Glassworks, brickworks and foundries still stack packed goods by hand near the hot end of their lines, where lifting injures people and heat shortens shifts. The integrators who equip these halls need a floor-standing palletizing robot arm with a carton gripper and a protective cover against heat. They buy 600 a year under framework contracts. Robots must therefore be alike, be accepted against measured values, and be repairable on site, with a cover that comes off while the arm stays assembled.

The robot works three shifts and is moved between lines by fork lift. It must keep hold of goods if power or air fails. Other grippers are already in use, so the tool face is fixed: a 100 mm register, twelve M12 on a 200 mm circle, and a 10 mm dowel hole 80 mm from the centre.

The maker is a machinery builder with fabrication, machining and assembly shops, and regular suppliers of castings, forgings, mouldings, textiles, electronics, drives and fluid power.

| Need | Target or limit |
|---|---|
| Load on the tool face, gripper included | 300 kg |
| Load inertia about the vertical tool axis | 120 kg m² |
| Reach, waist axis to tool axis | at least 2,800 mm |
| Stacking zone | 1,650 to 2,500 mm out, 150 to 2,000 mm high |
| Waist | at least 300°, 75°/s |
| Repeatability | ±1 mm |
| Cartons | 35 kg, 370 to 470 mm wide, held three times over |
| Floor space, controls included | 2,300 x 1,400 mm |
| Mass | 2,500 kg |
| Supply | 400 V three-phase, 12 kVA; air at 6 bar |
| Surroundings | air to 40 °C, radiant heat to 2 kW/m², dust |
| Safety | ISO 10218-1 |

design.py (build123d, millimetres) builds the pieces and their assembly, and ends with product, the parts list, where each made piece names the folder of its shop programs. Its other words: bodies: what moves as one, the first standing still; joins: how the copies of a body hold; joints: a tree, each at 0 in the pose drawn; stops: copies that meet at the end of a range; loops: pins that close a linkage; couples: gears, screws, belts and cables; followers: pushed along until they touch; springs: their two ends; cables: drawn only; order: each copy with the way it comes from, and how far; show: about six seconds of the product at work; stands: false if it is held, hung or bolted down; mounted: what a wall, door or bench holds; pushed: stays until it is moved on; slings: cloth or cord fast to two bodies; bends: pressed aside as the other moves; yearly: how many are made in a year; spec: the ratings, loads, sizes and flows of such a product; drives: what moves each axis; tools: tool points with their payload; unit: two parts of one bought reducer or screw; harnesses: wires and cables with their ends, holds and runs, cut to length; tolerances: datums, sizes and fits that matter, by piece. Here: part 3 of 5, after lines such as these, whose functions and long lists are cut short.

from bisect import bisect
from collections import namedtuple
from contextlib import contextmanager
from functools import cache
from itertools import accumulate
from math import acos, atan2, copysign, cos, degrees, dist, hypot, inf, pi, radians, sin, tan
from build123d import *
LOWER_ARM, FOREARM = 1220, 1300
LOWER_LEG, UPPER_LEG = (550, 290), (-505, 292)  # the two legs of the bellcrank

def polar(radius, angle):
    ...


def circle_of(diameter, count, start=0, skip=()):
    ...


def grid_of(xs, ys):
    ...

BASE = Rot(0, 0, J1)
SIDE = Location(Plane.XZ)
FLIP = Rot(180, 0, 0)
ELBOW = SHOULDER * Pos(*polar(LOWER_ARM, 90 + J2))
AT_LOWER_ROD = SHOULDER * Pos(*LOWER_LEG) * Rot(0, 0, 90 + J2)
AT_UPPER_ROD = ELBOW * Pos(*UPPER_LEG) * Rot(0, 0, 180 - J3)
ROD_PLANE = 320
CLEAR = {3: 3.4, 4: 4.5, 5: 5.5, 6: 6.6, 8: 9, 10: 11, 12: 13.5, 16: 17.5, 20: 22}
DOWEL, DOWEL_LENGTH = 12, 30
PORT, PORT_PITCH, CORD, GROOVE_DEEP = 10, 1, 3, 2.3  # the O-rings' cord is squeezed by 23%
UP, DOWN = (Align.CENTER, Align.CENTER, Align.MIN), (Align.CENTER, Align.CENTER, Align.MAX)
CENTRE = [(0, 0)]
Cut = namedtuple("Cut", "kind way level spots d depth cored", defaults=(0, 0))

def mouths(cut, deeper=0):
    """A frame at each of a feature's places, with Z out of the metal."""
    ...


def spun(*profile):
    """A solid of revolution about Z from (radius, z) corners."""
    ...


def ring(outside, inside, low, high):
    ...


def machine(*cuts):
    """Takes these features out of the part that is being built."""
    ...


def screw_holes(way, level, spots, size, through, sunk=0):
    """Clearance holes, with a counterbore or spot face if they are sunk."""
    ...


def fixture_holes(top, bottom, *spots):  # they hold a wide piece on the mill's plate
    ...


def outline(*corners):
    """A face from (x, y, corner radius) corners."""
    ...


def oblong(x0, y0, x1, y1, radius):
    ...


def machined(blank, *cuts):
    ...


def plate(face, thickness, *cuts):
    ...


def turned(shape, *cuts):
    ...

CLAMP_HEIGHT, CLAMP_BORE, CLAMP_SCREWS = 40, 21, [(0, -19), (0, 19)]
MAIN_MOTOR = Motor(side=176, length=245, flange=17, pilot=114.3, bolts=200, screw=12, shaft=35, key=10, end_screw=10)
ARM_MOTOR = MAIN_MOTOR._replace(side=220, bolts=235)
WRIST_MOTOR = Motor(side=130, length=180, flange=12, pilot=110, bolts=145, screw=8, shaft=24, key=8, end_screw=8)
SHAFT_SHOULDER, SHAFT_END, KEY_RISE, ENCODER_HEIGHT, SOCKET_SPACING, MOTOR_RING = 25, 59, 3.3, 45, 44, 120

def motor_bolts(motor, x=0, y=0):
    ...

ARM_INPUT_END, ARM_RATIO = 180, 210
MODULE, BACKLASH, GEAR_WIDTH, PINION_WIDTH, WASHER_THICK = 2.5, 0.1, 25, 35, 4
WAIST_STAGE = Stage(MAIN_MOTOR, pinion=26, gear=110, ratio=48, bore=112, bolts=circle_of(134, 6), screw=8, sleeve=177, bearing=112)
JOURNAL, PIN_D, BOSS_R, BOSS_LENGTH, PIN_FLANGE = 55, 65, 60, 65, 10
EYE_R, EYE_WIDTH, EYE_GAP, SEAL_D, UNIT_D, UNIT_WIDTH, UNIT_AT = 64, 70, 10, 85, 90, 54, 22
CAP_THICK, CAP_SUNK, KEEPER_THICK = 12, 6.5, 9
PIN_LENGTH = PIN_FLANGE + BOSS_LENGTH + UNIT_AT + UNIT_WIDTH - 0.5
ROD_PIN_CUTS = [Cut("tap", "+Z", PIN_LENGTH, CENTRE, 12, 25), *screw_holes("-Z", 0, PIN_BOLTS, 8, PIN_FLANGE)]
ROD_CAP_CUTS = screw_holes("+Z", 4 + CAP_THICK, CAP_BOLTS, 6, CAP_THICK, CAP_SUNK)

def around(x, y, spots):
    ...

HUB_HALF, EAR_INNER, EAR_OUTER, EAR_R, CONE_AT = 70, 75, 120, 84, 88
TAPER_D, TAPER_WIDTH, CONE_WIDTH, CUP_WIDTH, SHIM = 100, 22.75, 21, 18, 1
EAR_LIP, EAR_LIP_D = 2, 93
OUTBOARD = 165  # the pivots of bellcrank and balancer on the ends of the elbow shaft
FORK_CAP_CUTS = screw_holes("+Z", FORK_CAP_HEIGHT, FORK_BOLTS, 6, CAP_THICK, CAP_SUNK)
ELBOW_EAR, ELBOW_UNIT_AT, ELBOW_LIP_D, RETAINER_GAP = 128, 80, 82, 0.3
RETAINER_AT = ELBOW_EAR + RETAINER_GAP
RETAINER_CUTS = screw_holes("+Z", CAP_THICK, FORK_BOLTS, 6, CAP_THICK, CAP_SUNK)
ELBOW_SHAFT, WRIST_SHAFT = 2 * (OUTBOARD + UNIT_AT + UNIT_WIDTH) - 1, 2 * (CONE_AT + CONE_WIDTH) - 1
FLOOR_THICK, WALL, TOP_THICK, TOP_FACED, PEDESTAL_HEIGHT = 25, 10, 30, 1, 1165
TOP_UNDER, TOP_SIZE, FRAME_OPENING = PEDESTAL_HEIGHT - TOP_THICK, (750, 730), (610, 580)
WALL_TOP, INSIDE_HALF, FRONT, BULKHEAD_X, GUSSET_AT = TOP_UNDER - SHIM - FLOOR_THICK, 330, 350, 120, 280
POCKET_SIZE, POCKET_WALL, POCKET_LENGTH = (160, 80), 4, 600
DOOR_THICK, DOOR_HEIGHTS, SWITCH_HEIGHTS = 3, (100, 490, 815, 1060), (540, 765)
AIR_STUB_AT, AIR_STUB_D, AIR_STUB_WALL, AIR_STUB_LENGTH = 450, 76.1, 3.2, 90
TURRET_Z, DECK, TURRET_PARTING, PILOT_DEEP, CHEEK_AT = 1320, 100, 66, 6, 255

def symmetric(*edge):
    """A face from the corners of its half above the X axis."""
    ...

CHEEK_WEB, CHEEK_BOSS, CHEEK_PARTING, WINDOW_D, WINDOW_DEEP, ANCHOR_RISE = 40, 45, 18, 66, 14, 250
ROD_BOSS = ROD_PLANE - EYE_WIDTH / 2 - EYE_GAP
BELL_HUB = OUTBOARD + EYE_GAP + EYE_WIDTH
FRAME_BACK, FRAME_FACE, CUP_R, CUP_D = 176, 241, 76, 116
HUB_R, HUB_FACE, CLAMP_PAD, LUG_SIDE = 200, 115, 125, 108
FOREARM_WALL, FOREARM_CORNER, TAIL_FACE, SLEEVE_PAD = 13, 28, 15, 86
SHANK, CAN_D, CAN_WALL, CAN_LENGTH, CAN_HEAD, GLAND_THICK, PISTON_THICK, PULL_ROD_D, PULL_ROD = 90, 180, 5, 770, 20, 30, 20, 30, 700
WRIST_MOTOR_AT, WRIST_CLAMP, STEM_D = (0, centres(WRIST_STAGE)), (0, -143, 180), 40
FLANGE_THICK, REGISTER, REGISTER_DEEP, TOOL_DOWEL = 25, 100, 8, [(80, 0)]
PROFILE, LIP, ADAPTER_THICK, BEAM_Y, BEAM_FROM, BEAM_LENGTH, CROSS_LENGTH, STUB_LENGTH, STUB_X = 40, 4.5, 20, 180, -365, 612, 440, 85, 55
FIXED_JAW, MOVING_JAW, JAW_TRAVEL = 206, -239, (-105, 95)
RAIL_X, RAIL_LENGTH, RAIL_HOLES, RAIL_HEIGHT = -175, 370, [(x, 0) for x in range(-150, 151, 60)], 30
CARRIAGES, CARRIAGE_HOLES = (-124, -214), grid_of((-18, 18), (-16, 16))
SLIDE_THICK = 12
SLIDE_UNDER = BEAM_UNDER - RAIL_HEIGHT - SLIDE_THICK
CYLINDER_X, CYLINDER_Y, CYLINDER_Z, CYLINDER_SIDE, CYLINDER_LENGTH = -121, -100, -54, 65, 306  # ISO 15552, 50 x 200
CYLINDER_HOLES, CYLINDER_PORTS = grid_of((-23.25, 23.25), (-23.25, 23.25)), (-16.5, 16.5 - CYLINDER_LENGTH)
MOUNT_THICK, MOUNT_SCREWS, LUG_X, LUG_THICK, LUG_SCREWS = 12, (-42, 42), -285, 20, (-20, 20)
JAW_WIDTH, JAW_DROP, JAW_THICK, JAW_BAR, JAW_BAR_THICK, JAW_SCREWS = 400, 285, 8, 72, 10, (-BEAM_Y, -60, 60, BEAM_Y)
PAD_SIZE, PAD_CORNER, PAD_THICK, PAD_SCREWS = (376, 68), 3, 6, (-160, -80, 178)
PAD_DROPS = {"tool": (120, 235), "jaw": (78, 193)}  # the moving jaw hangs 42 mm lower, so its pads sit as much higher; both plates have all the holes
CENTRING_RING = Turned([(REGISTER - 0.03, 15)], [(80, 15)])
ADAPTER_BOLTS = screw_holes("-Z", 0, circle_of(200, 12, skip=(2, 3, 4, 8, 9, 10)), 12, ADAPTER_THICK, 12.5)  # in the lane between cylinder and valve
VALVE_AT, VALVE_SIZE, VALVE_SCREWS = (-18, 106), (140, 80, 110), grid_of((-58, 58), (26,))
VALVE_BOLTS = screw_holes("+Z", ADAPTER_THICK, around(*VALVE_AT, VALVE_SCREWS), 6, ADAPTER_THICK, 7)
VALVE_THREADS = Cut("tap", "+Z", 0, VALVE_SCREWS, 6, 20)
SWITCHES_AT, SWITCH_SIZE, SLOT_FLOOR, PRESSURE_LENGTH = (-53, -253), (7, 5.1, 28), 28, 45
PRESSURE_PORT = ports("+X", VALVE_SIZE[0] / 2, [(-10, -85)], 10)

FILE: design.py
BOX_AT, BOX_SIZE, BOX_SCREWS, BOX_SOCKETS = (114, 138), (104, 30, 22), grid_of((-44, 44), (0,)), (-30, -8, 11, 30)
BOX_BOLTS = screw_holes("+Z", BOX_SIZE[2], BOX_SCREWS, 5, BOX_SIZE[2], 12)
BOX_THREADS = Cut("tap", "-Z", 0, around(*BOX_AT, BOX_SCREWS), 5, 12)
ANGLE_WALL, ANGLE_HOLE = 5, PROFILE / 2
BEAM_SCREWS = grid_of((-150, -110, 110, 150), (-BEAM_Y, BEAM_Y))
MOUNT_SPOTS = [(CYLINDER_X - MOUNT_THICK / 2, CYLINDER_Y + y) for y in MOUNT_SCREWS]
MOUNT_BOLTS = screw_holes("+Z", ADAPTER_THICK, MOUNT_SPOTS, 6, ADAPTER_THICK, 7)
ADAPTER_CUTS = [*ADAPTER_BOLTS, Cut("seat", "+Z", ADAPTER_THICK, CENTRE, REGISTER, 7.5, 80), Cut("ream", "+Z", ADAPTER_THICK, TOOL_DOWEL, 10, ADAPTER_THICK),
                *screw_holes("+Z", ADAPTER_THICK, BEAM_SCREWS, 8, ADAPTER_THICK), *MOUNT_BOLTS, *VALVE_BOLTS, BOX_THREADS,
                fixture_holes(ADAPTER_THICK, 0, *grid_of((-70, 70), (-BEAM_Y, BEAM_Y)))]
CARRIAGE_BOLTS = screw_holes("-Z", 0, [spot for at in grid_of(CARRIAGES, (-BEAM_Y, BEAM_Y)) for spot in around(*at, CARRIAGE_HOLES)], 5, SLIDE_THICK, 5.5)
LUG_BOLTS = screw_holes("-Z", 0, [(LUG_X + LUG_THICK / 2, CYLINDER_Y + y) for y in LUG_SCREWS], 6, SLIDE_THICK, 6.5)
SLIDE_CUTS = [*CARRIAGE_BOLTS, *LUG_BOLTS, Cut("thread", "-Z", 0, [(MOVING_JAW - PROFILE / 2, y) for y in JAW_SCREWS], 8, SLIDE_THICK),
              fixture_holes(SLIDE_THICK, 0, *grid_of((MOVING_JAW - PROFILE / 2,), (-130, 0, 130)), *grid_of(CARRIAGES[:1], (-BEAM_Y, BEAM_Y)))]
MOUNT_TOP, LUG_FOOT = -ADAPTER_THICK - CYLINDER_Z, SLIDE_UNDER + SLIDE_THICK - CYLINDER_Z
MOUNT_CUTS = [*screw_holes("+Z", MOUNT_THICK, CYLINDER_HOLES, 8, MOUNT_THICK), Cut("flat", "+Y", MOUNT_TOP, [(0, MOUNT_THICK / 2)], (110, 20)),
              Cut("tap", "+Y", MOUNT_TOP, [(x, MOUNT_THICK / 2) for x in MOUNT_SCREWS], 6, 20)]
LUG_CUTS = [Cut("flat", "-Y", LUG_FOOT, [(0, LUG_THICK / 2)], (66, 26)), Cut("tap", "-Y", LUG_FOOT, [(x, LUG_THICK / 2) for x in LUG_SCREWS], 6, 13)]
ROD_THREAD, ROD_PITCH = 16, 1.5
CROSS_HOLES = Cut("drill", "+Y", PROFILE / 2, [(0, CROSS_LENGTH / 2 + y) for y in JAW_SCREWS], CLEAR[8], PROFILE)
STUB_HOLE = Cut("drill", "+Y", PROFILE / 2, [(0, CROSS_LENGTH / 2 - BEAM_Y)], CLEAR[8], PROFILE)
BEAM_CUTS = [Cut("drill", "+X", PROFILE / 2, [(0, FIXED_JAW + PROFILE / 2 - BEAM_FROM)], CLEAR[8], PROFILE),  # the fixed jaw is bolted through
             Cut("drill", "-Y", -PROFILE / 2, [(-15.25, 98), (15.25, 98), (-15.25, 135)], 4, 2.5)]  # for a sensor's bracket
JAW_BAR_CUTS = screw_holes("+Z", JAW_BAR_THICK, [(PROFILE / 2, y) for y in JAW_SCREWS], 8, JAW_BAR_THICK)
PAD_BOLTS = {body: screw_holes("+Z", JAW_THICK, [(y, -drop) for drop in drops for y in PAD_SCREWS], 6, JAW_THICK) for body, drops in PAD_DROPS.items()}
JAW_PLATE_CUTS = [*PAD_BOLTS["tool"], *PAD_BOLTS["jaw"], *screw_holes("+Z", JAW_THICK, [(123, -215), (160, -255)], 8, JAW_THICK)]  # two spare holes for a toe
BACKING_CUTS = [Cut("thread", "+Z", PAD_THICK, [(x, 0) for x in PAD_SCREWS], 6, PAD_THICK)]


def profile_section():
    """Outline and hollows of the slotted extrusion, as corner lists."""
    half = PROFILE / 2
    flank = [(half - 1.2, 1.2 - half), (half, 4 - half), (half, -4.1), (half - LIP, -4.1), (half - LIP, -10), (12.8, -10), (7.5, -4.7)]
    quarter = [*flank, *((x, -y) for x, y in flank[:0:-1])]

    def turn(points, k):
        return [[(x, y), (-y, x), (-x, -y), (y, -x)][k] for x, y in points]
    corner = [(13, 13), (17.5, 13), (17.5, 17.5), (13, 17.5)]
    return [point for k in range(4) for point in turn(quarter, k)], [circle_of(6.8, 16), *(turn(corner, k) for k in range(4))]


def make_profile(length, *cuts):
    outside, hollows = profile_section()
    with BuildPart() as profile:
        with BuildSketch():
            Polygon(*outside, align=None)
            for hollow in hollows:
                Polygon(*hollow, align=None, mode=Mode.SUBTRACT)
        extrude(amount=length)
        machine(*cuts)
    return profile.part


def slot_nut_thread(size):
    return Cut("thread", "+Z", 1.2, CENTRE, size, 7.6)


def make_slot_nut(size):  # its shoulders lie on z = 0, the slot runs along X
    flank = [(3.9, 1.2), (3.9, 0), (6.75, 0), (6.75, -4), (4.35, -6.4)]
    with BuildPart() as nut:
        with BuildSketch(Plane.YZ):
            Polygon(*((-y, z) for y, z in flank), *flank[::-1], align=None)
        extrude(amount=11, both=True)
        machine(slot_nut_thread(size))
    return nut.part


def rail_bar(length, play):
    flank = [(10, 0), (10, 7.9), (7.3, 10.2), (7.3, 11.9), (10, 14), (10, 17.5 + play)]
    with BuildPart() as bar:
        with BuildSketch(Plane.YZ):
            Polygon(*((y + play, z) for y, z in flank), *((-y - play, z) for y, z in flank[::-1]), align=None)
        extrude(amount=length / 2, both=True)
    return bar.part


RAIL_BOLTS = screw_holes("+Z", 17.5, RAIL_HOLES, 5, 17.5, 8.5)
CARRIAGE_THREADS = Cut("thread", "+Z", RAIL_HEIGHT, CARRIAGE_HOLES, 5, 7)
CYLINDER_THREADS = Cut("thread", "+Z", 0, CYLINDER_HOLES, 8, 16)


def make_rail():
    return machined(rail_bar(RAIL_LENGTH, 0), *RAIL_BOLTS)


def make_carriage():
    with BuildPart() as carriage:
        with Locations((0, 0, 4.6)):
            Box(50.5, 44, RAIL_HEIGHT - 4.6, align=UP)
            Box(77.5, 42.5, RAIL_HEIGHT - 6, align=UP)
        add(rail_bar(80, 0.1), mode=Mode.SUBTRACT)
        machine(CARRIAGE_THREADS)
    return carriage.part


def make_air_cylinder():  # the front face lies on z = 0, the rod points to +Z and the ports to +Y
    half = CYLINDER_SIDE / 2
    with BuildPart() as body:
        for z in (-33, -CYLINDER_LENGTH):
            extrude(Pos(0, 0, z) * oblong(-half, -half, half, half, 6), 33)
        with BuildSketch():
            RectangleRounded(CYLINDER_SIDE - 3, CYLINDER_SIDE - 3, 8)
            with PolarLocations(half - 1.5, 4):
                Rectangle(6, 5.2, mode=Mode.SUBTRACT)  # sensor slots
        extrude(amount=-CYLINDER_LENGTH)
        Cylinder(20, 27, align=UP)
        add([ring(50, 0, 33 - CYLINDER_LENGTH, -33), ring(20.1, 0, -33, 27)], mode=Mode.SUBTRACT)
        machine(CYLINDER_THREADS, Cut("drill", "+Y", half, [(0, z) for z in CYLINDER_PORTS], 8, 10))
    return body.part


def make_piston_rod():  # drawn in
    back = 33 - CYLINDER_LENGTH
    return spun((0, back), (24.95, back), (24.95, back + 40), (10, back + 40), (10, 37), (ROD_THREAD / 2, 37), (ROD_THREAD / 2, 68), (7, 69), (0, 69))


def make_holding_valve():  # it hangs from z = 0, with its ports toward -Y
    long, wide, high = VALVE_SIZE
    with BuildPart() as valve:
        Box(long, wide, high, align=DOWN)
        chamfer(valve.edges().group_by(Axis.Z)[0], 4)
        with BuildSketch(Plane.XZ.offset(wide / 2)):
            with Locations((-36, -75), (36, -75)):
                RectangleRounded(56, 40, 4)
        extrude(amount=-3, mode=Mode.SUBTRACT)
        machine(VALVE_THREADS, PRESSURE_PORT, Cut("drill", "-Y", 3 - wide / 2, grid_of((18, 36, 54), (-66, -84)), 7, 6))
    return valve.part


def make_cylinder_switch():  # it lies in the cylinder's lower slot
    with BuildPart() as switch:
        with Locations((-SLOT_FLOOR - SWITCH_SIZE[0] / 2, 0)):
            Box(*SWITCH_SIZE)
    return switch.part


def make_pressure_switch():
    with BuildPart() as switch:
        with BuildSketch():
            RegularPolygon(11, 6, major_radius=False)
        extrude(amount=10)
        add(spun((0, -8), (PORT / 2, -8), (PORT / 2, 0), (10, 0), (10, PRESSURE_LENGTH - 6), (6, PRESSURE_LENGTH), (0, PRESSURE_LENGTH)))
    return switch.part


def make_sensor_box():
    long, wide, high = BOX_SIZE
    return plate(oblong(-long / 2, -wide / 2, long / 2, wide / 2, 5), high, *BOX_BOLTS)


def make_profile_angle():  # its corner lies on the Y axis
    with BuildPart() as angle:
        extrude(Plane.XZ * outline((0, 0, 0), (PROFILE, 0, 0), (PROFILE, ANGLE_WALL, 0), (ANGLE_WALL, PROFILE, 0), (0, PROFILE, 0)), 18, both=True)
        extrude(Plane.XZ * oblong(ANGLE_WALL, ANGLE_WALL, PROFILE, PROFILE, 0), 14, both=True, mode=Mode.SUBTRACT)
        machine(*screw_holes("+Z", ANGLE_WALL, [(ANGLE_HOLE, 0)], 8, ANGLE_WALL), *screw_holes("+X", ANGLE_WALL, [(0, ANGLE_HOLE)], 8, ANGLE_WALL))
    return angle.part


def adapter_face():
    with BuildSketch() as sketch:
        RectangleRounded(340, 2 * BEAM_Y + PROFILE, 12)
        Circle(40, mode=Mode.SUBTRACT)
    return sketch.face()


def slide_face():  # its two arms pass the holding valve
    tip, root = (x + 28 for x in CARRIAGES)
    return symmetric((LUG_X - 3, BEAM_Y + 35, 6), (tip, BEAM_Y + 35, 6), (tip, BEAM_Y - 30, 6), (root, BEAM_Y - 30, 8))


def mount_face():
    with BuildSketch() as sketch:
        add(outline((-52, -33, 6), (52, -33, 6), (52, MOUNT_TOP + 1, 0), (-52, MOUNT_TOP + 1, 0)))
        Circle(20.2, mode=Mode.SUBTRACT)
    return sketch.face()


def lug_face():
    return outline((-30, LUG_FOOT - 1, 0), (30, LUG_FOOT - 1, 0), (30, 20, 14), (-30, 20, 14))


def jaw_plate_face():
    return outline((-JAW_WIDTH / 2, -JAW_DROP, 4), (JAW_WIDTH / 2, -JAW_DROP, 4), (JAW_WIDTH / 2, 0, 0), (-JAW_WIDTH / 2, 0, 0))


def jaw_bar_face():
    return oblong(0, -JAW_WIDTH / 2 - 10, JAW_BAR, JAW_WIDTH / 2 + 10, 4)


def jaw_gusset_face():
    return outline((0, 5 - JAW_DROP, 0), (10, 5 - JAW_DROP, 3), (JAW_BAR - JAW_THICK, 0, 0), (0, 0, 0))


def pad_face():
    return oblong(-PAD_SIZE[0] / 2, -PAD_SIZE[1] / 2, PAD_SIZE[0] / 2, PAD_SIZE[1] / 2, PAD_CORNER)


def make_adapter_plate():
    return plate(adapter_face(), ADAPTER_THICK, *ADAPTER_CUTS)


def make_centring_ring():
    return turned(CENTRING_RING)

def make_slide_plate():
    return plate(slide_face(), SLIDE_THICK, *SLIDE_CUTS)


def make_cylinder_mount():
    return plate(mount_face(), MOUNT_THICK, *MOUNT_CUTS)


def make_drive_lug():
    return plate(lug_face(), LUG_THICK, *LUG_CUTS, Cut("drill", "+Z", LUG_THICK, CENTRE, ROD_THREAD, LUG_THICK))


def make_jaw_plate():
    return plate(jaw_plate_face(), JAW_THICK, *JAW_PLATE_CUTS)


def make_jaw_bar():
    return plate(jaw_bar_face(), JAW_BAR_THICK, *JAW_BAR_CUTS)


def make_jaw_gusset():
    return plate(jaw_gusset_face(), JAW_THICK)


def make_pad_backing():
    return plate(pad_face(), PAD_THICK, *BACKING_CUTS)


def make_grip_pad():
    return plate(pad_face(), PAD_THICK)


# ---------------------------------------------------------------- heat suit
# Each section is a tube of aluminised cloth in two panels, which meet in a seam at Z = 0.
# rows: (x0, y0, x1, y1 of the two seams, height and fullness of the left panel, the same of the right panel, how far the left panel leans out)
# props: per panel, where something under the cloth holds it at a height: (x0, y0, x1, y1, radius, fall, height)
# folds: (x0, y0, z0, x1, y1, z1, half width, height); cell: size of the creases; crumple: their depth
# swells: like props, but the left panel keeps its folds there; band: the heights between which a section takes its rows; hems: rows without creases
Section = namedtuple("Section", "rows columns cell crumple props folds swells band hems", defaults=((), (-inf, inf), (0, -1)))
CLOTH, STRETCHED = 1, 0.8  # as sold, and stretched over the deep pads of jacket and shroud
LEFT, RIGHT = 1, -1
FAR_COLUMNS, MOST_CREASES = 30, 5
SHROUD_EDGE = {LEFT: 277, RIGHT: 410}  # seam to the turret covers, and the cuffs round the rod pins
HOOD_SEAM = -2810  # panels are trimmed square, so the flap's slanted edge is a fold and its seam stands upright
# Jacket and shroud are joined only by a sewn bellows, which lies folded flat inside the shroud's foot
# Its flat-cut rings are seamed by turns along their inner and outer edges, and draw out to 460 mm in front, 860 at the sides and 1,860 behind.
# Over the whole range of J2 and J3 the suit needs 290 mm more than is drawn in front, 370 at the sides and 890 behind, where the tail rises.
PLEAT_OUTSIDE, PLEAT_INSIDE = (1100, 540, 170), (960, 430, 110)  # length, width and corner of a ring
PLEATS, PLEAT_OFFSET, BELLOWS_MIDDLE = 20, (-35, 0), (-480, 92)
SHROUD_SEAM, ELBOW_SEAM = 2045, 2470
BELLOWS_TOP = SHROUD_SEAM + (PLEATS + 1) * CLOTH
# The cloth runs on over the bellcrank, and is tucked in behind it as far as the elbow shaft. The two flat linings of that tuck slide on each other
# as the forearm turns against the bellcrank, and both pass the shaft with room
UNDER_BELLCRANK, COVER_AT, LINING_HOLE = CLAMP_PAD + CLAMP_HEIGHT + 2, CLAMP_PAD + CLAMP_HEIGHT + 5, PIN_D + 5
# Each opening for a pin or shaft has a slit with hook and loop, so that the cloth comes off with the linkage in place; it is drawn shut
SKIRT_EDGE = {LEFT: 550, RIGHT: 535}  # hose port and outrigger arch in front, controller window and exhaust arch behind
HOOD_EDGE = {LEFT: 278, RIGHT: 262}
ROD_SLEEVE_EDGE = 38
COLLAR_R = 272
ELBOW_CUFF, WRIST_CUFF = (-1770, 2756, -1770, 3034, 136, 3.5, 116, 3.5), (-2230, 2778, -2230, 2995, 194, 4, 92, 4.5)
OVER_ELBOW_CUFF = tuple(size + CLOTH * more for size, more in zip(ELBOW_CUFF, (0, -1, 0, 1, 1, 0, 1, 0)))  # the cuff is fastened on the sleeve here
BRACKET_PIN, ELBOW_PIN, REAR_PIN, FRONT_PIN = ((at.position.X, at.position.Z) for at in (AT_LOWER_ROD, ELBOW, ELBOW * Pos(*LOWER_LEG), AT_UPPER_ROD))
MOTOR_END = CHEEK_AT + CHEEK_BOSS + ARM_MOTOR.length + ENCODER_HEIGHT


def both_sides(folds, turn=1):
    return [*folds, *((turn * x0, y0, -z0, turn * x1, y1, -z1, half, 0.7 * height) for x0, y0, z0, x1, y1, z1, half, height in folds)]


SKIRT = Section(
    rows=[(-half, z, half, z, deep, fullness, deep, fullness) for z, half, deep, fullness in (
        (30, 562, 512, 9), (220, 556, 505, 9), (230, 560, 509, 9), (240, 556, 505, 9), (620, 548, 498, 8), (850, 523, 478, 7), (1050, 483, 440, 6),
        (1124, 457, 420, 6), (1132, 463, 427, 6), (1144, 459, 423, 6), (1148, 448, 413, 6), (PEDESTAL_HEIGHT, 436, 404, 6))]  # with its two hems
    + [(-COLLAR_R - 3, z, COLLAR_R + 3, z, COLLAR_R + 3, 2, 392, 3) for z in (PEDESTAL_HEIGHT, PEDESTAL_HEIGHT + 10)],  # open behind, round the stop's post
    columns=42, cell=42, crumple=8,
    props={LEFT: [(-105, 50, 105, 50, 105, 60, 575), (130, 30, 330, 10, 60, 70, 565), (0, AIR_STUB_AT, 0, AIR_STUB_AT, 52, 60, 575)],
           RIGHT: [(-150, 640, 150, 640, 130, 70, 560), (-185, 135, 185, 135, 145, 60, 560)]},
    folds=both_sides([
        (-490, 550, 470, -40, 450, 570, 60, 24), (-510, 220, 470, -140, 300, 500, 45, 18), (80, 230, 510, 410, 150, 500, 50, 20),
        (480, 240, 480, 530, 220, -440, 45, 14), (550, 300, 180, 550, 620, -150, 45, 16), (540, 700, 220, 450, 1130, -170, 45, 16),
        (480, 930, 380, 540, 720, 220, 40, -10), (520, 310, 460, 550, 420, 270, 40, 14), (520, 200, 460, 560, 50, 70, 45, 16),
        (460, 570, 480, 490, 60, 490, 40, 12), (220, 1130, 420, 440, 690, 480, 45, 12), (-10, 1090, 430, 0, 700, 490, 50, -14),
        (130, 1010, 450, 330, 320, 500, 55, -12), (-440, 930, 420, -160, 590, 500, 50, 12), (490, 990, -320, 560, 250, -270, 40, -9),
        (510, 570, 450, 540, 530, -390, 40, 8), (100, 470, 520, 410, 280, 500, 45, 14)], -1))

COLLAR = Section(
    rows=[(-half, z, half, z, half, 2, half, 2) for z, half in ((PEDESTAL_HEIGHT, COLLAR_R), (1225, COLLAR_R - 2), (1245, 245), (1302, 240))],
    columns=30, cell=42, crumple=0, props={LEFT: []}, folds=[])

TAB_SIZE, TAB_AT, COVER_TABS = (90, 22), 264, [(-1405, 2962, 95), (-1320, 2965, -18), (-1170, 2916, -18)]  # hook-and-loop tabs: place and slant
LOOP_SEAT = 296  # where the lower rod's sleeve is fastened to the turret cover
# One skin from the turret's hem to the forearm: jacket, shroud and elbow cover are bands of it.
MANTLE = Section(
    rows=[(-735, 1318, 290, 1318, 350, 3.6, 380, 3.6), (-775, 1480, 290, 1480, 350, 3.6, 385, 3.6), (-830, 1660, 285, 1660, 345, 3.6, 380, 3.6),
          (-885, 1780, 285, 1780, 328, 3.6, 372, 3.6), (-985, 1930, 285, 1930, 248, 4.2, 360, 4), (-1030, 2000, 275, 2015, 228, 4.2, 375, 5),
          (-1056, SHROUD_SEAM, 215, SHROUD_SEAM, 222, 4.2, 380, 5), (-1069, BELLOWS_TOP, 140, BELLOWS_TOP, 219, 4.1, 380, 5),
          (-1092, 2100, 50, 2104, 214, 3.8, 365, 4.2),
          (-1150, 2190, -100, 2200, 208, 3.6, 345, 4), (-1250, 2350, -202, 2350, 196, 4.2, 322, 3.8), (-1330, ELBOW_SEAM, -278, ELBOW_SEAM, 160, 5, 318, 4.2),
          (-1351, 2518, -295, 2640, 154, 5.5, 318, 4.2), (-1362, 2543, -315, 2800, 154, 6, 314, 4.2), (-1372, 2568, -375, 2940, 152, 7, 300, 4.2, 20),
          (-1382, 2594, -510, 3035, 152, 8, 285, 4.2, 130), (-1408, 2664, -680, 2992, 140, 7, 270, 4.2, 45), (-1424, 2690, -815, 3086, 125, 3.5, 255, 4),
          (-1440, 2704, -975, 3045, 128, 3.8, 235, 4), (-1468, 2718, -1160, 3000, 144, 4.6, 215, 4), (-1500, 2728, -1340, 3030, 154, 6, 180, 4),
          (-1575, 2738, -1540, 3072, 152, 6, 148, 3.5), (-1700, 2744, -1700, 3058, 150, 4.5, 132, 3.5), OVER_ELBOW_CUFF],
    columns=46, cell=36, crumple=8,
    swells=[(*FRONT_PIN, *ELBOW_PIN, 90, 55, 256), (*ELBOW_PIN, *REAR_PIN, 90, 55, 256), (-880, 2760, *REAR_PIN, 85, 130, 256),
            (-1300, 2830, -1000, 2760, 70, 50, 254), (-1560, 3010, -1040, 2850, 62, 45, 258), (-1010, 2840, -450, 3030, 62, 45, 262)],
    props={LEFT: [(-430, 1700, -300, 1700, 170, 70, 335), (-480, 1420, -230, 1420, 75, 130, 450), (-390, 1440, -390, 1520, 70, 70, 545),
                  (-390, 1610, -390, 1650, 125, 50, MOTOR_END), (-780, 1875, -780, 1875, 20, 30, 268), (150, 1900, -20, 2010, 125, 50, 260),
                  (*BRACKET_PIN, *BRACKET_PIN, 72, 30, 294), (150, 1680, 160, 1540, 50, 40, LOOP_SEAT - STRETCHED),
                  (*ELBOW_PIN, *ELBOW_PIN, 80, 20, BELL_HUB + CAP_THICK), (-960, 2480, -965, 2510, 20, 20, UNDER_BELLCRANK - 3),
                  *((x - dx, y - dy, x + dx, y + dy, 34, 10, TAB_AT - STRETCHED) for x, y, slant in COVER_TABS for dx, dy in [polar(36, slant)]),
                  *((*pin, *pin, 63, 26, 294) for pin in (FRONT_PIN, REAR_PIN))],
           RIGHT: [(-390, 1700, -390, 1850, 160, 70, 365), (-480, 1420, -230, 1420, 75, 130, 450), (-390, 1440, -390, 1520, 70, 70, 545),
                   (-390, 1610, -390, 1650, 140, 60, MOTOR_END), (-790, 2055, -110, 2055, 30, 60, 382), (-820, 2350, -1080, 2610, 60, 90, 318),
                   (-925, 2450, -975, 2500, 70, 50, OUTBOARD + EYE_GAP + (EYE_WIDTH + CAN_D) / 2)]},
    folds=both_sides([
        (-1200, 2560, 230, -10, 1890, 260, 55, 52), (-1140, 2450, 210, -390, 1990, 230, 60, 30), (-1640, 2920, 260, -1130, 2620, 260, 50, 12),
        (-1120, 2540, 260, -400, 2680, 190, 45, 14), (-880, 2550, 230, -120, 2020, 260, 50, -16), (-1130, 2740, 260, -650, 2940, 280, 40, 12),
        (-1060, 2680, 270, -650, 2900, 280, 40, -10), (-1500, 2910, 260, -1100, 2680, 270, 40, 12), (-1440, 2720, 90, -1190, 2250, 10, 45, 26),
        (-1340, 2510, 120, -930, 1850, 110, 50, 22), (-1190, 2250, -10, -900, 1800, 40, 45, -18), (-1360, 2600, -140, -1170, 2220, -110, 45, 18),
        (-1100, 2300, 190, -770, 1900, 250, 45, 16), (-980, 2160, 190, -490, 2050, 220, 40, 14), (-880, 1820, 200, -400, 1980, 240, 45, 24),
        (-1020, 1990, 90, -870, 1820, 200, 40, 18), (-870, 1760, 50, -760, 1510, 200, 45, -18), (-640, 1820, 310, -650, 1360, 320, 40, 24),
        (-730, 1730, 290, -710, 1380, 240, 40, -14), (-770, 1470, -160, -760, 1440, 160, 45, 22), (-1360, 2570, -130, -1290, 2590, 150, 36, 12),
        (-1130, 2915, 260, -960, 2855, 260, 40, 10), (-1060, 2838, 260, -440, 3048, 260, 40, 10), (-1220, 2790, 260, -880, 2810, 260, 50, -12),
        (-790, 1900, 250, -530, 2090, 210, 36, 14), (-370, 2500, 180, -120, 2170, 180, 45, -16), (100, 1770, 270, 140, 1330, 320, 40, 16)]))
JACKET, SHROUD, ELBOW_COVER = (MANTLE._replace(band=band) for band in ((-inf, SHROUD_SEAM), (SHROUD_SEAM, ELBOW_SEAM), (ELBOW_SEAM, inf)))

FOREARM_SLEEVE = Section(
    rows=[(-1300, 2645, -1300, 2938, 158, 6, 96, 5), (-1430, 2730, -1400, 2985, 156, 6, 98, 5), (-1560, 2762, -1560, 3018, 138, 4, 104, 4.5),
          ELBOW_CUFF, (-1900, 2758, -1900, 3018, 140, 3.2, 115, 3.5), (-2060, 2764, -2060, 3003, 182, 3.2, 92, 4.5), WRIST_CUFF],
    columns=14, cell=34, crumple=4, hems=(0, 3, -1),
    props={LEFT: [(-1330, 2810, -1375, 2825, 60, 50, UNDER_BELLCRANK - CLOTH)], RIGHT: [(-2060, 2868, -2150, 2890, 62, 18, SLEEVE_PAD)]},
    folds=both_sides([
        (-2110, 2850, -90, -1760, 2780, 110, 32, 9), (-2080, 2980, -80, -2020, 2830, 170, 30, 8), (-2080, 2940, 180, -1750, 2890, 130, 30, 8)]))

HOOD = Section(
    rows=[WRIST_CUFF, (-2262, 2782, -2262, 3060, 208, 5, 145, 3), (-2330, 2782, -2400, 3150, 218, 5, 195, 2.6), (-2380, 2782, -2570, 3235, 232, 5, 232, 5),
          (-2400, 2782, -2700, 3305, 246, 5, 232, 4), (-2412, 2782, -2810, 3345, 248, 5, 228, 2.6, 20), (-2424, 2782, -2895, 3315, 250, 6, 226, 2.1, 50),
          (-2436, 2782, -2925, 3240, 250, 7, 226, 2, 90), (-2448, 2782, -2890, 3095, 250, 7, 230, 2, 165), (-2460, 2782, -2845, 2925, 250, 4, 236, 2.4, 50),
          (-2468, 2782, -2880, 2815, 250, 3, 225, 2.4), (-2474, 2780, -2850, 2780, 225, 2.5, 200, 2.5), (-2474, 2774, -2850, 2774, 225, 2.5, 200, 2.5)],
    columns=30, cell=26, crumple=7,
    props={LEFT: [(-2700, 2970, -2860, 3150, 60, 30, FRAME_FACE + 8), (-2535, 2895, -2690, 2895, 72, 30, FRAME_FACE), (-2888, 3177, -2888, 3177, 66, 80, 294)],
           RIGHT: [(-2638, 2880, -2638, 2920, 85, 40, 232), (-2638, 3030, -2638, 3100, 70, 40, WRIST_MOTOR_AT[1] + WRIST_MOTOR.side / 2 - 1),
                   (-2440, 3050, -2440, 3050, 52, 50, 280)]},
    folds=both_sides([
        (-2960, 3150, 280, -2710, 2830, 240, 30, 20), (-2930, 3060, 180, -2850, 2840, 190, 28, -10), (-2920, 3250, -20, -2870, 2880, 60, 26, 10),
        (-2910, 3020, 180, -2800, 2840, 230, 26, 10), (-2790, 2970, 250, -2310, 2860, 190, 36, 30), (-2740, 3050, 250, -2300, 2990, 190, 32, 20),
        (-2730, 3140, 250, -2440, 3060, 220, 28, 12), (-2690, 2870, 240, -2330, 2810, 170, 28, -12), (-2880, 2810, 90, -2760, 2880, 240, 26, 10)])
    + [(-2945, 3290, 130, -2945, 3050, 130, 90, 31)])  # over the horn's tip


def rod_sleeve(length, slack, first, last, columns=12):
    """A sleeve that is gathered in a bunch round each eye; first and last are the bunches' radii."""
    def bunch(radius):
        return [(-102, 16, 14, 3), (-92, 0.55 * radius, 58, 4), (-48, radius, 70, 4), (55, radius, 74, 4), (130, 48 + slack, 34 + slack, 3),
                (300, 31 + slack, 24 + slack, 3.2)]
    rows = [*bunch(first), (length / 2, 29 + slack, 22 + slack, 3.2), *((length - x, *rest) for x, *rest in bunch(last)[::-1])]
    cap = ROD_BOSS + EYE_GAP + EYE_WIDTH + CAP_THICK - ROD_PLANE
    return Section(rows=[(x, half, x, -half, high, fullness, min(high, 26), 3) for x, half, high, fullness in rows],
                   columns=columns, cell=27, crumple=4 + slack / 5,
                   props={LEFT: [(x, 0, x, 0, 38, 20, cap) for x in (0, length)], RIGHT: [(x, 0, x, 0, 70, 14, 52) for x in (0, length)]},
                   folds=[(x + dx, -170, 60, x + dx + slant, 170, 60, 24, 22) for x in (0, length) for dx, slant in ((-90, 70), (70, -60), (-10, 10))])


def gather(x, y, heading, half, height):
    """A row across a narrow tube, from its middle and the way in which it runs on."""
    dx, dy = polar(half, heading + 90)
    return x + dx, y + dy, x - dx, y - dy, height, 2.4, min(height, 22), 2.4


# At the bracket the lower rod's sleeve runs out in a crumpled loop, which gives as the rod swings. It ends in a bunch on the turret cover, and a flap.
# From the rod's eye to the cover it has 410 mm of cloth, for a way of 340 at most.
LOOP_NECK, NECK_SIZE = (-112, -128), (35, 28)
SLEEVE_LOOP = Section(
    rows=[gather(*row) for row in (
        (*LOOP_NECK, 180, *NECK_SIZE), (-136, -114, 155, 35, 34), (-154, -95, 134, 25, 23), (-168, -72, 118, 34, 33), (-180, -42, 106, 25, 22),
        (-190, -10, 98, 34, 32), (-190, 25, 90, 26, 24), (-190, 60, 92, 29, 27), (-190, 92, 104, 22, 18), (-208, 112, 128, 56, 30),
        (-236, 134, 140, 66, 46), (-262, 160, 140, 56, 38), (-286, 196, 146, 24, 14), (-326, 204, 172, 36, 18), (-368, 208, 180, 44, 16),
        (-420, 208, 180, 46, 13))],
    columns=8, cell=20, crumple=5, props={LEFT: [], RIGHT: [(-216, 170, -216, 170, 45, 20, ROD_PLANE - LOOP_SEAT - CLOTH), (-340, 206, -420, 208, 30, 15, 14)]},
    folds=[(-110, -160, 25, -190, -20, 30, 14, 7), (-215, -50, 25, -170, 80, 25, 14, 7), (-240, 80, 40, -250, 200, 40, 20, -10),
           (-290, 196, 15, -420, 222, 12, 20, 5)])
PLAIN_SLEEVE, UPPER_ROD_SLEEVE = rod_sleeve(LOWER_ARM, 14, 105, 115, 16), rod_sleeve(FOREARM, 0, 88, 122)
LOWER_ROD_SLEEVE = PLAIN_SLEEVE._replace(rows=[
    gather(*LOOP_NECK, 0, *NECK_SIZE), (-94, 30, -84, -172, 50, 4, 24, 3), (-48, 105, -48, -186, 68, 4, 26, 4), (55, 105, 55, -150, 74, 4, 26, 3),
    (130, 62, 130, -98, 50, 3, 26, 3), *PLAIN_SLEEVE.rows[5:]])


def reach_of(swells, x, y):
    """How far a place lies up the slope of the nearest swell (0 at its foot, 1 at its top), and that swell's height."""
    return max(((1 - (dist((x, y), foot_on((x, y), ends[:2], ends[2:])[1]) - radius) / fall, height) for *ends, radius, fall, height in swells),
               default=(0, 0))


def creased(swells, line):
    """A row with its nearest points moved onto the top and the foot of each slope."""
    reach, moved = [reach_of(swells, point.X, point.Y)[0] for point in line], list(line)
    for j in range(1, len(line) - 2):
        for edge in (0, 1):
            if (reach[j] > edge) != (reach[j + 1] > edge):
                share = (edge - reach[j]) / (reach[j + 1] - reach[j])
                moved[j + round(share)] = Vector(blend(line[j], line[j + 1], share))
    return moved


def swollen(swells, point, crown):
    """A point as the swells carry it, and the heights between which its folds stay: off the bellcrank and the rods, or behind both."""
    reach, height = reach_of(swells, point.X, point.Y)
    share = min(1, max(0, reach)) * min(1, point.Z / (0.8 * crown))
    behind = UNDER_BELLCRANK - 3 + max(0, ELBOW_SEAM - point.Y) if swells else inf
    return point + (0, 0, (height - point.Z) * share), (FRAME_FACE + 4) * share, behind + (SHROUD_EDGE[LEFT] - UNDER_BELLCRANK) * share


def arch(row, columns):
    """Evenly spaced points from one seam over the panel to the other."""
    x0, y0, x1, y1, height, fullness, lean = row
    fine = []
    for k in range(241):
        rise = sin(k * pi / 240) ** (2 / fullness) if 0 < k < 240 else 0
        across = (1 - copysign(abs(cos(k * pi / 240)) ** (2 / fullness), 120 - k)) / 2 * (1 + lean * rise / hypot(x1 - x0, y1 - y0))
        fine.append((x0 + (x1 - x0) * across, y0 + (y1 - y0) * across, height * rise))
    run = [0, *accumulate(map(dist, fine, fine[1:]))]
    marks = [(bisect(run, run[-1] * k / columns) - 1, run[-1] * k / columns) for k in range(1, columns)]
    return [Vector(p) for p in (fine[0], *(blend(fine[i], fine[i + 1], (s - run[i]) / (run[i + 1] - run[i])) for i, s in marks), fine[-1])]


def blend(first, second, share):
    return tuple(a + (b - a) * share for a, b in zip(first, second))


def foot_on(point, start, end):
    """How far along a line its nearest place to the point lies (0 to 1), and that place."""
    along = min(max(sum((p - a) * (b - a) for p, a, b in zip(point, start, end)) / max(dist(start, end) ** 2, 1), 0), 1)
    return along, blend(start, end, along)


def crinkle(x, y, z):
    """Crossing creases of the foil, from -2 to 2."""
    def zigzag(a, b, c, pitch):
        return abs((x * a + y * b + z * c) / pitch % 2 - 1) * 2 - 1
    return (zigzag(5, 3, 4, 520) * zigzag(1, -4, 2, 900) + zigzag(-4, 5, 3, 640) * zigzag(3, 1, -3, 760) + zigzag(4, 1, -5, 450) * zigzag(1, 3, 1, 830)) / 1.5


def outward(net, i, j):
    """The cloth's normal at a point of the net; at seams and hems it stays in their plane."""
    along = net[min(i + 1, len(net) - 1)][j] - net[max(i - 1, 0)][j]
    if i in (0, len(net) - 1):
        along = Vector(0, 0, 1).cross(net[i][-1] - net[i][0])
    across = Vector(0, 0, 1 if j == 0 else -1) if j in (0, len(net[i]) - 1) else net[i][j + 1] - net[i][j - 1]
    return across.cross(along).normalized()


def folded(section, side, point, normal, spacing):
    """How far folds and creases move a point; the nearest fold also draws it toward its ridge."""
    x, y, z = point
    lift, pull = section.crumple * crinkle(x, y, side * z), []
    for x0, y0, z0, x1, y1, z1, half, height in section.folds:
        along, foot = foot_on((x, y, z), (x0, y0, side * z0), (x1, y1, side * z1))
        if 0 < along < 1 and dist(foot, (x, y, z)) < 160:
            step, fade = Vector(foot) - point, min(1, 5 * along, 5 - 5 * along)
            step -= normal * step.dot(normal)
            lift += height * fade * max(0, 1 - step.length / half)
            pull.append((step.length, step * fade * max(0, min(0.7, 1.3 - 1.5 * step.length / spacing))))
    return normal * lift + (min(pull, key=lambda item: item[0])[1] if pull and z > section.cell else Vector())


def drape(section, side):
    """The inside of a panel as a net of points."""
    given = [(*row, 0)[:9] for row in section.rows]
    rows, columns = given[:1], section.columns if side == LEFT else min(section.columns, FAR_COLUMNS)
    for a, b in zip(given, given[1:]):
        steps = min(max(1, round((dist(a[:2], b[:2]) + dist(a[2:4], b[2:4])) / 2 / section.cell)), MOST_CREASES)
        rows += [blend(a, b, k / steps) for k in range(1, steps + 1)]
    swells, hems = section.swells if side == LEFT else (), [given[k] for k in section.hems]
    smooth = [creased(swells, arch((*row[:4], *(row[4:6] if side == LEFT else row[6:8]), max(0, side * row[8])), columns)) for row in rows]
    on_deck = [i for i in range(1, len(rows) - 1) if any(abs(rows[i][1] - r[1]) + abs(rows[i][3] - r[1]) < 0.01 for r in (rows[i - 1], rows[i + 1]))]
    net = []
    for i, line in enumerate(smooth):
        if not section.band[0] <= rows[i][1] <= section.band[1]:
            continue
        net.append([])
        level = rows[i][1] == rows[i][3] in (SHROUD_SEAM, BELLOWS_TOP, ELBOW_SEAM)
        for j, point in enumerate(line):
            flat = point.X, point.Y
            loose = 0 if on_deck and i >= on_deck[0] else min(1, *(dist(flat, foot_on(flat, hem[:2], hem[2:4])[1]) / 60 for hem in hems))
            spacing = min((point - other).length for other in (smooth[abs(i - 1)][j], line[abs(j - 1)]))
            plain, low, high = swollen(swells, point, line[columns // 2].Z)
            normal, spacing = (Vector(0, 0, 1), spacing / 2) if low else (outward(smooth, i, j), spacing)
            x, y, z = plain + folded(section, side, plain, normal, spacing) * loose
            y, z = point.Y if level else y, min(max(z, low), high)
            held = min(1, point.Z / (0.8 * line[columns // 2].Z))
            for *ends, radius, fall, height in section.props[side]:
                u, v = foot_on((x, y), ends[:2], ends[2:])[1]
                z += (height - z) * held * min(1, max(0, 1 - (((x - u) ** 4 + (y - v) ** 4) ** 0.25 - radius) / fall))
            net[-1].append(Vector(x, y, z))
    return net


def facets(net):
    """Triangles over a net, as (row, column) pairs; each cell creases along the diagonal that bends least."""
    rows, columns = len(net) - 1, len(net[0]) - 1

    def bend(i, j, k, m):
        middle = net[k][m] - net[i][j]
        beyond = net[min(2 * k - i, rows)][min(max(2 * m - j, 0), columns)] - net[k][m] + net[max(2 * i - k, 0)][min(max(2 * j - m, 0), columns)] - net[i][j]
        return middle.length + 1.5 * abs(beyond.dot(middle.cross(net[i][m] - net[k][j]).normalized()))
    for i in range(rows):
        for j in range(columns):
            a, b, c, d = (i, j), (i, j + 1), (i + 1, j + 1), (i + 1, j)
            yield from ((a, b, c), (a, c, d)) if bend(*a, *c) < bend(*b, *d) else ((a, b, d), (b, c, d))


def rim_of(net):
    rows, columns = len(net) - 1, len(net[0]) - 1
    return [*((0, j) for j in range(columns)), *((i, columns) for i in range(rows)),
            *((rows, j) for j in range(columns, 0, -1)), *((i, 0) for i in range(rows, 0, -1))]


def thickened(net, thickness):
    """The net one cloth thickness further out."""
    normals = {}
    for corners in facets(net):
        a, b, c = (net[i][j] for i, j in corners)
        for corner in corners:
            normals.setdefault(corner, []).append((b - a).cross(c - a).normalized())
    outer, rim = [list(line) for line in net], set(rim_of(net))
    for (i, j), around in normals.items():
        normal = sum(around, Vector()).normalized()
        way = outward(net, i, j) if (i, j) in rim else normal
        outer[i][j] += way * thickness / max(0.3, way.dot(normal))
    return outer


def solid_of(polygons, side):
    return Solid(Shell([Face(Wire.make_polygon([(p.X, p.Y, side * p.Z) for p in corners])) for corners in polygons]))


def panel(section, side, edge=None, thickness=CLOTH):
    """One panel of a section, or its two largest parts below and beyond a cut at that height."""
    inner = drape(section, side)
    outer, rim = thickened(inner, thickness), rim_of(inner)
    skin = [[net[i][j] for i, j in corners] for corners in facets(inner) for net in (inner, outer)]
    for (i, j), (k, m) in zip(rim, rim[1:] + rim[:1]):
        skin.append([inner[i][j], inner[k][m], outer[k][m], outer[i][j]])
    cloth = solid_of(skin, side)
    return parted(cloth, (0, 0, side * edge), (0, 0, -side)) if edge else cloth


def parted(cloth, at, toward):
    """The largest part on each side of a plane."""
    parts = cloth.split(Face.make_rect(8000, 8000, Plane(at, z_dir=toward)), Keep.ALL)
    sides = {(part.center() - at).dot(Vector(toward)) > 0: part for part in sorted(parts, key=lambda part: part.area)}
    return sides[True], sides[False]


@cache
def jacket_panels(side):
    """Turret jacket and turret cover of one side."""
    return panel(JACKET, side, SHROUD_EDGE[side], STRETCHED)


@cache
def elbow_panels():
    """The left cloth of the elbow, behind the tuck and in front of it."""
    skin = panel(ELBOW_COVER, LEFT, SHROUD_EDGE[LEFT], STRETCHED)[0]
    return parted(skin, (0, 0, UNDER_BELLCRANK), (0, 0, -1))[0], parted(skin, (0, 0, COVER_AT), (0, 0, 1))[0]


def lining_face(level):
    """The outline in which the elbow's cloth crosses that level, with the hole for the shaft."""
    net, onward = drape(ELBOW_COVER, LEFT), {}
    for corners in facets(net):
        crossing = {net[i][j].Z > level: frozenset(((i, j), (k, m))) for (i, j), (k, m) in zip(corners, corners[1:] + corners[:1])
                    if (net[i][j].Z > level) != (net[k][m].Z > level)}
        if crossing:
            onward[crossing[True]] = crossing[False]
    edge, points = next(iter(onward)), []
    while edge in onward:
        a, b = (net[i][j] for i, j in edge)
        point, edge = blend(a, b, (level - a.Z) / (b.Z - a.Z))[:2], onward.pop(edge)
        if all(dist(point, other) > 4 for other in points):
            points.append(point)
    with BuildSketch() as sketch:
        add(outline(*((x, y, 0) for x, y in points)))
        with Locations(ELBOW_PIN):
            Circle(LINING_HOLE / 2, mode=Mode.SUBTRACT)
    return sketch.face()


def pleat_face():
    with BuildSketch() as sketch:
        RectangleRounded(*PLEAT_OUTSIDE)
        with Locations(PLEAT_OFFSET):
            RectangleRounded(*PLEAT_INSIDE, mode=Mode.SUBTRACT)
    return sketch.face()


def bellows_end_face(level):
    """The first or last ring of the bellows: it reaches out to the cloth of jacket or shroud just under that level."""
    skin = []
    for side in (LEFT, RIGHT):
        below, row = drape(MANTLE._replace(band=(level - 2 * MANTLE.cell, level)), side)[-2:]
        for j in range(len(row))[::side][1:]:
            inward = -outward([below, row], 1, j)
            lean = max(0, *((low - row[j]).dot(inward) / (level - low.Y) for low in below[max(j - 1, 0):j + 2]))
            x, _, z = row[j] + inward * lean * CLOTH
            skin.append((x - BELLOWS_MIDDLE[0], -side * z - BELLOWS_MIDDLE[1], 0))
    with BuildSketch() as sketch:
        add(outline(*skin))
        with Locations(PLEAT_OFFSET):
            RectangleRounded(*PLEAT_INSIDE, mode=Mode.SUBTRACT)
    return sketch.face()


def make_bellows_ring():
    return plate(pleat_face(), CLOTH)


def make_bellows_end(level):
    return plate(bellows_end_face(level), CLOTH)


@cache
def left_hood_panels():
    """The hood behind the horn's pin and the flap in front of it."""
    return parted(make_hood(LEFT), (HOOD_SEAM, 0, 0), (1, 0, 0))


def baffle_face(side):
    """A cloth wall from the pedestal to the skirt's seam: the filter draws only through the front arch, and the door's warm air leaves behind"""
    wall, frame, pocket = INSIDE_HALF + WALL, TOP_SIZE[1] / 2, FLOOR_THICK + POCKET_SIZE[1]
    seam = [(abs(p.X), p.Y) for p in (row[-1 if side == LEFT else 0] for row in drape(SKIRT, LEFT)) if abs(p.X) > frame and p.Y < PEDESTAL_HEIGHT]
    inside = [(SKIRT.rows[-3][2] - 1, PEDESTAL_HEIGHT - 1), (frame, PEDESTAL_HEIGHT - 1), (frame, WALL_TOP), (wall, WALL_TOP), (wall, pocket),
              (wall + POCKET_SIZE[0], pocket), (wall + POCKET_SIZE[0], seam[0][1])]
    return outline(*((side * x, y, 0) for x, y in seam + inside))


def make_baffle(side):
    return plate(baffle_face(side), CLOTH)


def tab_face():
    return oblong(-TAB_SIZE[0] / 2, -TAB_SIZE[1] / 2, TAB_SIZE[0] / 2, TAB_SIZE[1] / 2, 4)


def make_suit_tab():
    return plate(tab_face(), CLOTH)


def make_skirt(side):
    return panel(SKIRT, side, SKIRT_EDGE[side])[0]


def make_collar():
    return panel(COLLAR, LEFT)


def make_shroud(side):
    return panel(SHROUD, side, thickness=STRETCHED)


def make_elbow_cover():
    return elbow_panels()[0]


def make_elbow_cover_back():
    return panel(ELBOW_COVER, RIGHT, thickness=STRETCHED)


def make_elbow_lining():
    return plate(lining_face(UNDER_BELLCRANK - CLOTH), CLOTH)


def make_bellcrank_lining():
    return plate(lining_face(COVER_AT - CLOTH), CLOTH)


def make_bellcrank_cover():
    return elbow_panels()[1]


def make_turret_jacket(side):
    return jacket_panels(side)[0]


def make_turret_cover(side):
    return jacket_panels(side)[1]


def make_sleeve_loop(side):
    return panel(SLEEVE_LOOP, side)


def make_forearm_sleeve(side):
    return panel(FOREARM_SLEEVE, side)


def make_hood(side):
    return panel(HOOD, side, HOOD_EDGE[side])[0]


def make_left_hood():
    return left_hood_panels()[0]


def make_hood_flap():
    return left_hood_panels()[1]


def make_rod_sleeve(section, side):
    return panel(section, side, ROD_SLEEVE_EDGE)[0] if side == RIGHT else panel(section, side)


AT_SKIRT = BASE * Location(Plane((0, 0, 0), x_dir=(0, -1, 0), z_dir=(-1, 0, 0)))
CUFF_GRIP = 1.5
AT_AIR_STUB = AT_SKIRT * Pos(0, AIR_STUB_AT, FRONT + DOOR_THICK)

HOSE_D, HOSE_ROOT, HOSE_PITCH, HOSE_CUFF, LOOP_WIDTH, LOOP_TAIL, LOOP_WRAP = 90, 83, 24, 150, 30, 230, 310
AT_HOSE_LOOP = Pos(-2075, SLEEVE_PAD + 2 * CLOTH + HOSE_ROOT / 2, 3085) * Rot(0, -70, 0)
HOSE_WAY = [(-600, -54, 438), (-668, -95, 365), (-720, -165, 250), (-850, -200, 120), (-1000, -205, 54), (-1194, -152, 53), (-1335, 30, 54),
            (-1400, 220, 78), (-1385, 305, 160), (-1325, 265, 268), (-1250, 180, 318), (-1180, 125, 258), (-1115, 85, 130), (-1035, 35, 60),
            (-960, -50, 85), (-905, -230, 235), (-830, -375, 380), (-800, -380, 593), (-800, -308, 927), (-830, -140, 1293), (-945, -15, 1703),
            (-1247, 0, 2177), (-1450, 120, 2470), (-1670, 192, 2762), (-1860, 180, 2955)]
HOSE_END, PATCH_D, AT_HOSE_PATCH = [(-2230, 195, 3140), (-2300, 345, 3120), (-2405, 370, 3068)], 190, Pos(-2440, HOOD_EDGE[RIGHT], 3050) * Rot(-90, 0, 0)


def hose_stations():
    """Place, direction and outside diameter of each ring; the hose is plain on the stub, in the loop and in the hood's patch."""
    def mark(frame, z):
        return (frame * Pos(0, 0, z)).position, frame.z_axis.direction

    def rings(line):
        count = 6 * round(line.length / HOSE_PITCH)
        return [(line @ (k / count), line % (k / count), HOSE_D if k % 6 else HOSE_ROOT) for k in range(count + 1) if k % 6 < 2]
    cuff, before, after = mark(AT_AIR_STUB, HOSE_CUFF), mark(AT_HOSE_LOOP, -4), mark(AT_HOSE_LOOP, LOOP_WIDTH + 4)
    inlet, inside = (mark(AT_HOSE_PATCH * FLIP, z) for z in (-5, 15))
    return [*((*mark(AT_AIR_STUB, z), AIR_STUB_D - CUFF_GRIP + 2 * CLOTH) for z in (20, AIR_STUB_LENGTH + 5)),
            *rings(Edge.make_spline([cuff[0], *map(Vector, HOSE_WAY), before[0]], [cuff[1], before[1]], scale=False)),
            *rings(Edge.make_spline([after[0], *map(Vector, HOSE_END), inlet[0]], [after[1], inlet[1]], scale=False)), (*inside, HOSE_ROOT)]


def make_hose():
    outside, inside, across = [], [], Vector(0, 0, 1)
    for place, way, diameter in hose_stations():
        across = (across - way * across.dot(way)).normalized()
        outside.append(Wire.make_circle(diameter / 2, Plane(place, across, way)))
        if diameter < HOSE_D:
            inside.append(Wire.make_circle(diameter / 2 - CLOTH, Plane(place, across, way)))
    walls = [face for rings in (outside, inside) for face in Shell.make_loft(rings, ruled=True).faces()]
    return Solid(Shell([*walls, Face(outside[0], [inside[0]]), Face(outside[-1], [inside[-1]])]))


def hose_patch_face():  # it closes the hood round the hose's end
    with BuildSketch() as sketch:
        Circle(PATCH_D / 2)
        Circle(HOSE_ROOT / 2, mode=Mode.SUBTRACT)
    return sketch.face()


def make_hose_patch():
    return plate(hose_patch_face(), CLOTH)


def make_hose_loop():
    with BuildPart() as loop:
        with BuildSketch(Plane.YZ) as band:
            with Locations((-HOSE_ROOT / 2, 0)):
                Rectangle(CLOTH, LOOP_WIDTH, align=(Align.MAX, Align.MIN))
        revolve(axis=Axis.Z, revolution_arc=LOOP_WRAP)
        extrude(band.sketch, -LOOP_TAIL)
    return loop.part


# What is only tied on outside: three straps round the hose, the draw cords of turret cover and hood, and two spare air leads.
def hose_strap(x, y, z, lean, tail):
    at, radius = Pos(x, y, z) * Rot(0, -lean, 0), HOSE_D / 2 + 7
    turns = [(at * Pos(*polar(radius, 45 * k), 1.5 * k - 15)).position for k in range(21)]
    knot = turns[-1]
    return [(at * Pos(radius + 45, -20, -15)).position, *turns, knot + (-35, -15, -5), knot + (-48, -15, -tail / 2), knot + (-40, -15, -tail)]


def cord(diameter, finish, *stretches):
    """Each stretch is a body and the points that move with it."""
    bodies, points = zip(*((body, Vector(point)) for body, *points in stretches for point in points))
    ways = [(b - a).normalized() for a, b in zip(points[:1] + points[:-1], points[1:] + points[-1:])]
    return {"d": diameter, "finish": finish, "through": [[body, [round(v, 1) for v in p], [round(v, 3) for v in way]]
                                                         for body, p, way in zip(bodies, points, ways)]}


SPARE_LEADS = [[(-2760, 110, 2715), (-2850, 112, 2708), (-2950, 120, 2682), (-3029, 130, 2613), (-3062, 135, 2530), (-3068, 135, 2483)],
               [(-2790, -20, 2712), (-2890, -20, 2708), (-2965, -35, 2645), (-3005, -55, 2485), (-3010, -65, 2318), (-2984, -70, 2228), (-2962, -70, 2188)]]
CORDS = [cord(14, "black rubber", ("lower arm", *hose_strap(-1247, 0, 2177, 34, 250))),
         cord(14, "black rubber", ("lower arm", *hose_strap(-945, -15, 1703, 24, 180))),
         cord(10, "black rubber", ("base", *hose_strap(-800, -380, 593, 0, 150))),
         cord(9, "black rubber", ("turret", (205, -322, 1612), (160, -342, 1596), (85, -345, 1572), (70, -366, 1500), (62, -368, 1430), (75, -362, 1330))),
         cord(9, "black rubber", ("turret", (-275, -256, 1966), (-437, -332, 1890), (-561, -355, 1792), (-611, -347, 1689), (-657, -356, 1563))),
         cord(9, "black rubber", ("wrist", (-2465, -215, 2825), (-2432, -200, 2800), (-2424, -195, 2780))),
         *(cord(12, "black rubber", ("tool", *lead[:-1])) for lead in SPARE_LEADS), *(cord(20, "brass", ("tool", *lead[-2:])) for lead in SPARE_LEADS)]


# ---------------------------------------------------------------- putting it together, from the floor to the gripper
PLACES, BODIES, JOINS, BENCHES = {}, {"base": []}, [], [[]]
ABOVE, BELOW = (0, 0, 1), (0, 0, -1)


def spot(frame, *point):
    return [round(v, 3) for v in (frame * Pos(*point or (0, 0, 0))).position]


def aim(frame, *way):
    return [round(v, 5) for v in (frame * Pos(*way or ABOVE)).position - frame.position]


def fit(name, body, *places):
    """Notes where copies of a piece sit and on which body, and gives their names."""
    names = [f"{name}-{len(PLACES.get(name, ())) + k + 1}" for k in range(len(places))]
    PLACES.setdefault(name, []).extend(places)
    BODIES.setdefault(body, []).extend(names)
    return names


def step(names, frame, way=ABOVE, travel=60, **how):
    BENCHES[-1].append({"put": names, **({} if "path" in how or "in_place" in how else {"from": aim(frame, *way), "travel": travel}), **how})


def put(name, body, *places, join=None, **how):
    """Fits copies in one step, by default down their own Z; join is the kind of join, then the copies that they are joined to."""
    names = fit(name, body, *places)
    step(names, places[0], **how)
    JOINS.extend([copy, other, join[0]] for copy in names for other in (join or ())[1:])
    return names[0] if len(names) == 1 else names


@contextmanager
def aside(name, frame, way=ABOVE, travel=400, **how):
    """A group that is built on a bench and then put in as one."""
    BENCHES.append([])
    yield
    BENCHES[-2].append({"group": name, "steps": BENCHES[-1]})
    BENCHES.pop()
    step(["@" + name], frame, way, travel, **how)


def screw(body, frame, holes, size, length, kind="Screw", reach=2):
    """Screws through the holes of the piece in that frame; their heads lie in its counterbores, if it has any."""
    sunk = holes[0].depth if holes[0].kind == "sink" else 0
    return put(f"{kind} M{size}x{length}", body, *(frame * at for at in mouths(holes[-1], sunk)), travel=length + sunk + reach)


def screw_down(body, frame, level, spots, size, length, reach=2):
    return screw(body, frame, screw_holes("+Z", level, spots, size, length), size, length, reach=reach)


def dowel(body, frame, spots, host):
    put("Dowel", body, *(frame * Pos(x, y, -DOWEL_LENGTH / 2) for x, y in spots), join=("press", host), travel=20)

def mount_pin(body, pivot):
    at = pivot * Pos(0, 0, -BOSS_LENGTH - PIN_FLANGE)
    put("Rod pin", body, at, way=BELOW, travel=PIN_LENGTH)
    screw(body, at, ROD_PIN_CUTS[1:], 8, 25)


def mount_unit(body, pin_body, at, host, travel=100, name="Roller unit"):
    rings = fit(f"{name} outer ring", body, at) + fit(f"{name} inner ring", pin_body, at)
    step(rings, at, travel=travel)
    JOINS.append([rings[0], host, "press"])


def mount_bearing(body, pin_body, pivot, eye):
    put("Eye seal", body, pivot * Pos(0, 0, EYE_GAP + 0.5), join=("press", eye), way=BELOW, travel=100)
    mount_unit(body, pin_body, pivot * Pos(0, 0, UNIT_AT), eye)


def mount_keeper(body, at):
    put("Keeper", body, at)
    put("Keeper screw", body, at * Pos(0, 0, KEEPER_THICK), travel=35)


def close_eye(body, pin_body, pivot, **how):
    at = pivot * Pos(0, 0, UNIT_AT + UNIT_WIDTH)
    mount_keeper(pin_body, at)
    put("Rod cap", body, at, travel=30, **how)
    screw(body, at, ROD_CAP_CUTS, 6, 16)


def mount_rod(name, at, *ends):
    """A link with its bearings goes over its pins; each end is the pin's body and the pivot's frame."""
    body = name.lower()
    with aside(body, SIDE):
        rod = put(name, body, at)
        for pin_body, pivot in ends:
            mount_bearing(body, pin_body, pivot, rod)
    for pin_body, pivot in ends:
        close_eye(body, pin_body, pivot)


def mount_elbow(at):
    put("Elbow shaft", "forearm", at * Pos(0, 0, -ELBOW_SHAFT / 2), travel=ELBOW_SHAFT)
    for side in (at, at * FLIP):
        put("Elbow collar", "forearm", side * Pos(0, 0, HUB_HALF), travel=180)
        mount_unit("lower arm", "forearm", side * Pos(0, 0, ELBOW_UNIT_AT), "Lower arm-1", 180)
        put("Bearing retainer", "lower arm", side * Pos(0, 0, RETAINER_AT), travel=140)
        screw("lower arm", side * Pos(0, 0, RETAINER_AT), RETAINER_CUTS, 6, 16)
        put("Spacer", "forearm", side * Pos(0, 0, ELBOW_UNIT_AT + UNIT_WIDTH), travel=140)


def mount_wrist_pivot(at):
    put("Wrist shaft", "forearm", at * Pos(0, 0, -WRIST_SHAFT / 2), travel=WRIST_SHAFT)
    for side in (at, at * FLIP):
        put("Fork seal", "wrist", side * Pos(0, 0, EAR_INNER + EAR_LIP), join=("press", "Wrist housing-1"), travel=180)
        put("Seal collar", "forearm", side * Pos(0, 0, HUB_HALF), travel=180)
        back = side * Pos(0, 0, CONE_AT + TAPER_WIDTH)
        step(fit("Bearing cup", "wrist", back * FLIP) + fit("Bearing cone", "forearm", back * FLIP), side, travel=180)
        put("Shim", "wrist", back, travel=180)
        mount_keeper("forearm", side * Pos(0, 0, CONE_AT + CONE_WIDTH))
        put("Fork cap", "wrist", back * Pos(0, 0, SHIM))
        screw("wrist", back * Pos(0, 0, SHIM), FORK_CAP_CUTS, 6, 16)


def mount_motor(axis, body, at, stage=None, toward=0):
    """A servo motor with its pinion, which has a gap toward that angle, or with the input gear of an arm reducer."""
    motor = stage.motor if stage else ARM_MOTOR
    size, rotor = {MAIN_MOTOR: "Main", ARM_MOTOR: "Arm", WRIST_MOTOR: "Wrist"}[motor], f"{axis} rotor"
    shaft = at * Rot(0, 0, toward + 180 / stage.pinion if stage else 0)
    with aside(f"{axis} motor", at, travel=200):
        step([*fit(f"{size} motor", body, at), *fit(f"{size} rotor", rotor, shaft), *fit(f"{size} brake", body, at), *fit(f"{size} encoder", body, at)], at)
        put("Motor O-ring", body, at * Pos(0, 0, GROOVE_DEEP / 2), way=BELOW, travel=70)
        if stage:
            drive, end = "Waist" if stage is WAIST_STAGE else "Wrist", shaft * Pos(0, 0, -SHAFT_SHOULDER - PINION_WIDTH)
            put(f"{drive} pinion", rotor, end, way=BELOW)
            put(f"{drive} pinion washer", rotor, end * FLIP)
            screw_down(rotor, end * FLIP, WASHER_THICK, CENTRE, motor.end_screw, 25)
        else:
            put("Arm input gear", rotor, shaft, way=BELOW)
            screw_down(rotor, shaft * FLIP, ARM_INPUT_END, CENTRE, motor.end_screw, 140)
    screw_down(body, at, motor.flange, motor_bolts(motor), motor.screw, motor.flange + 18)
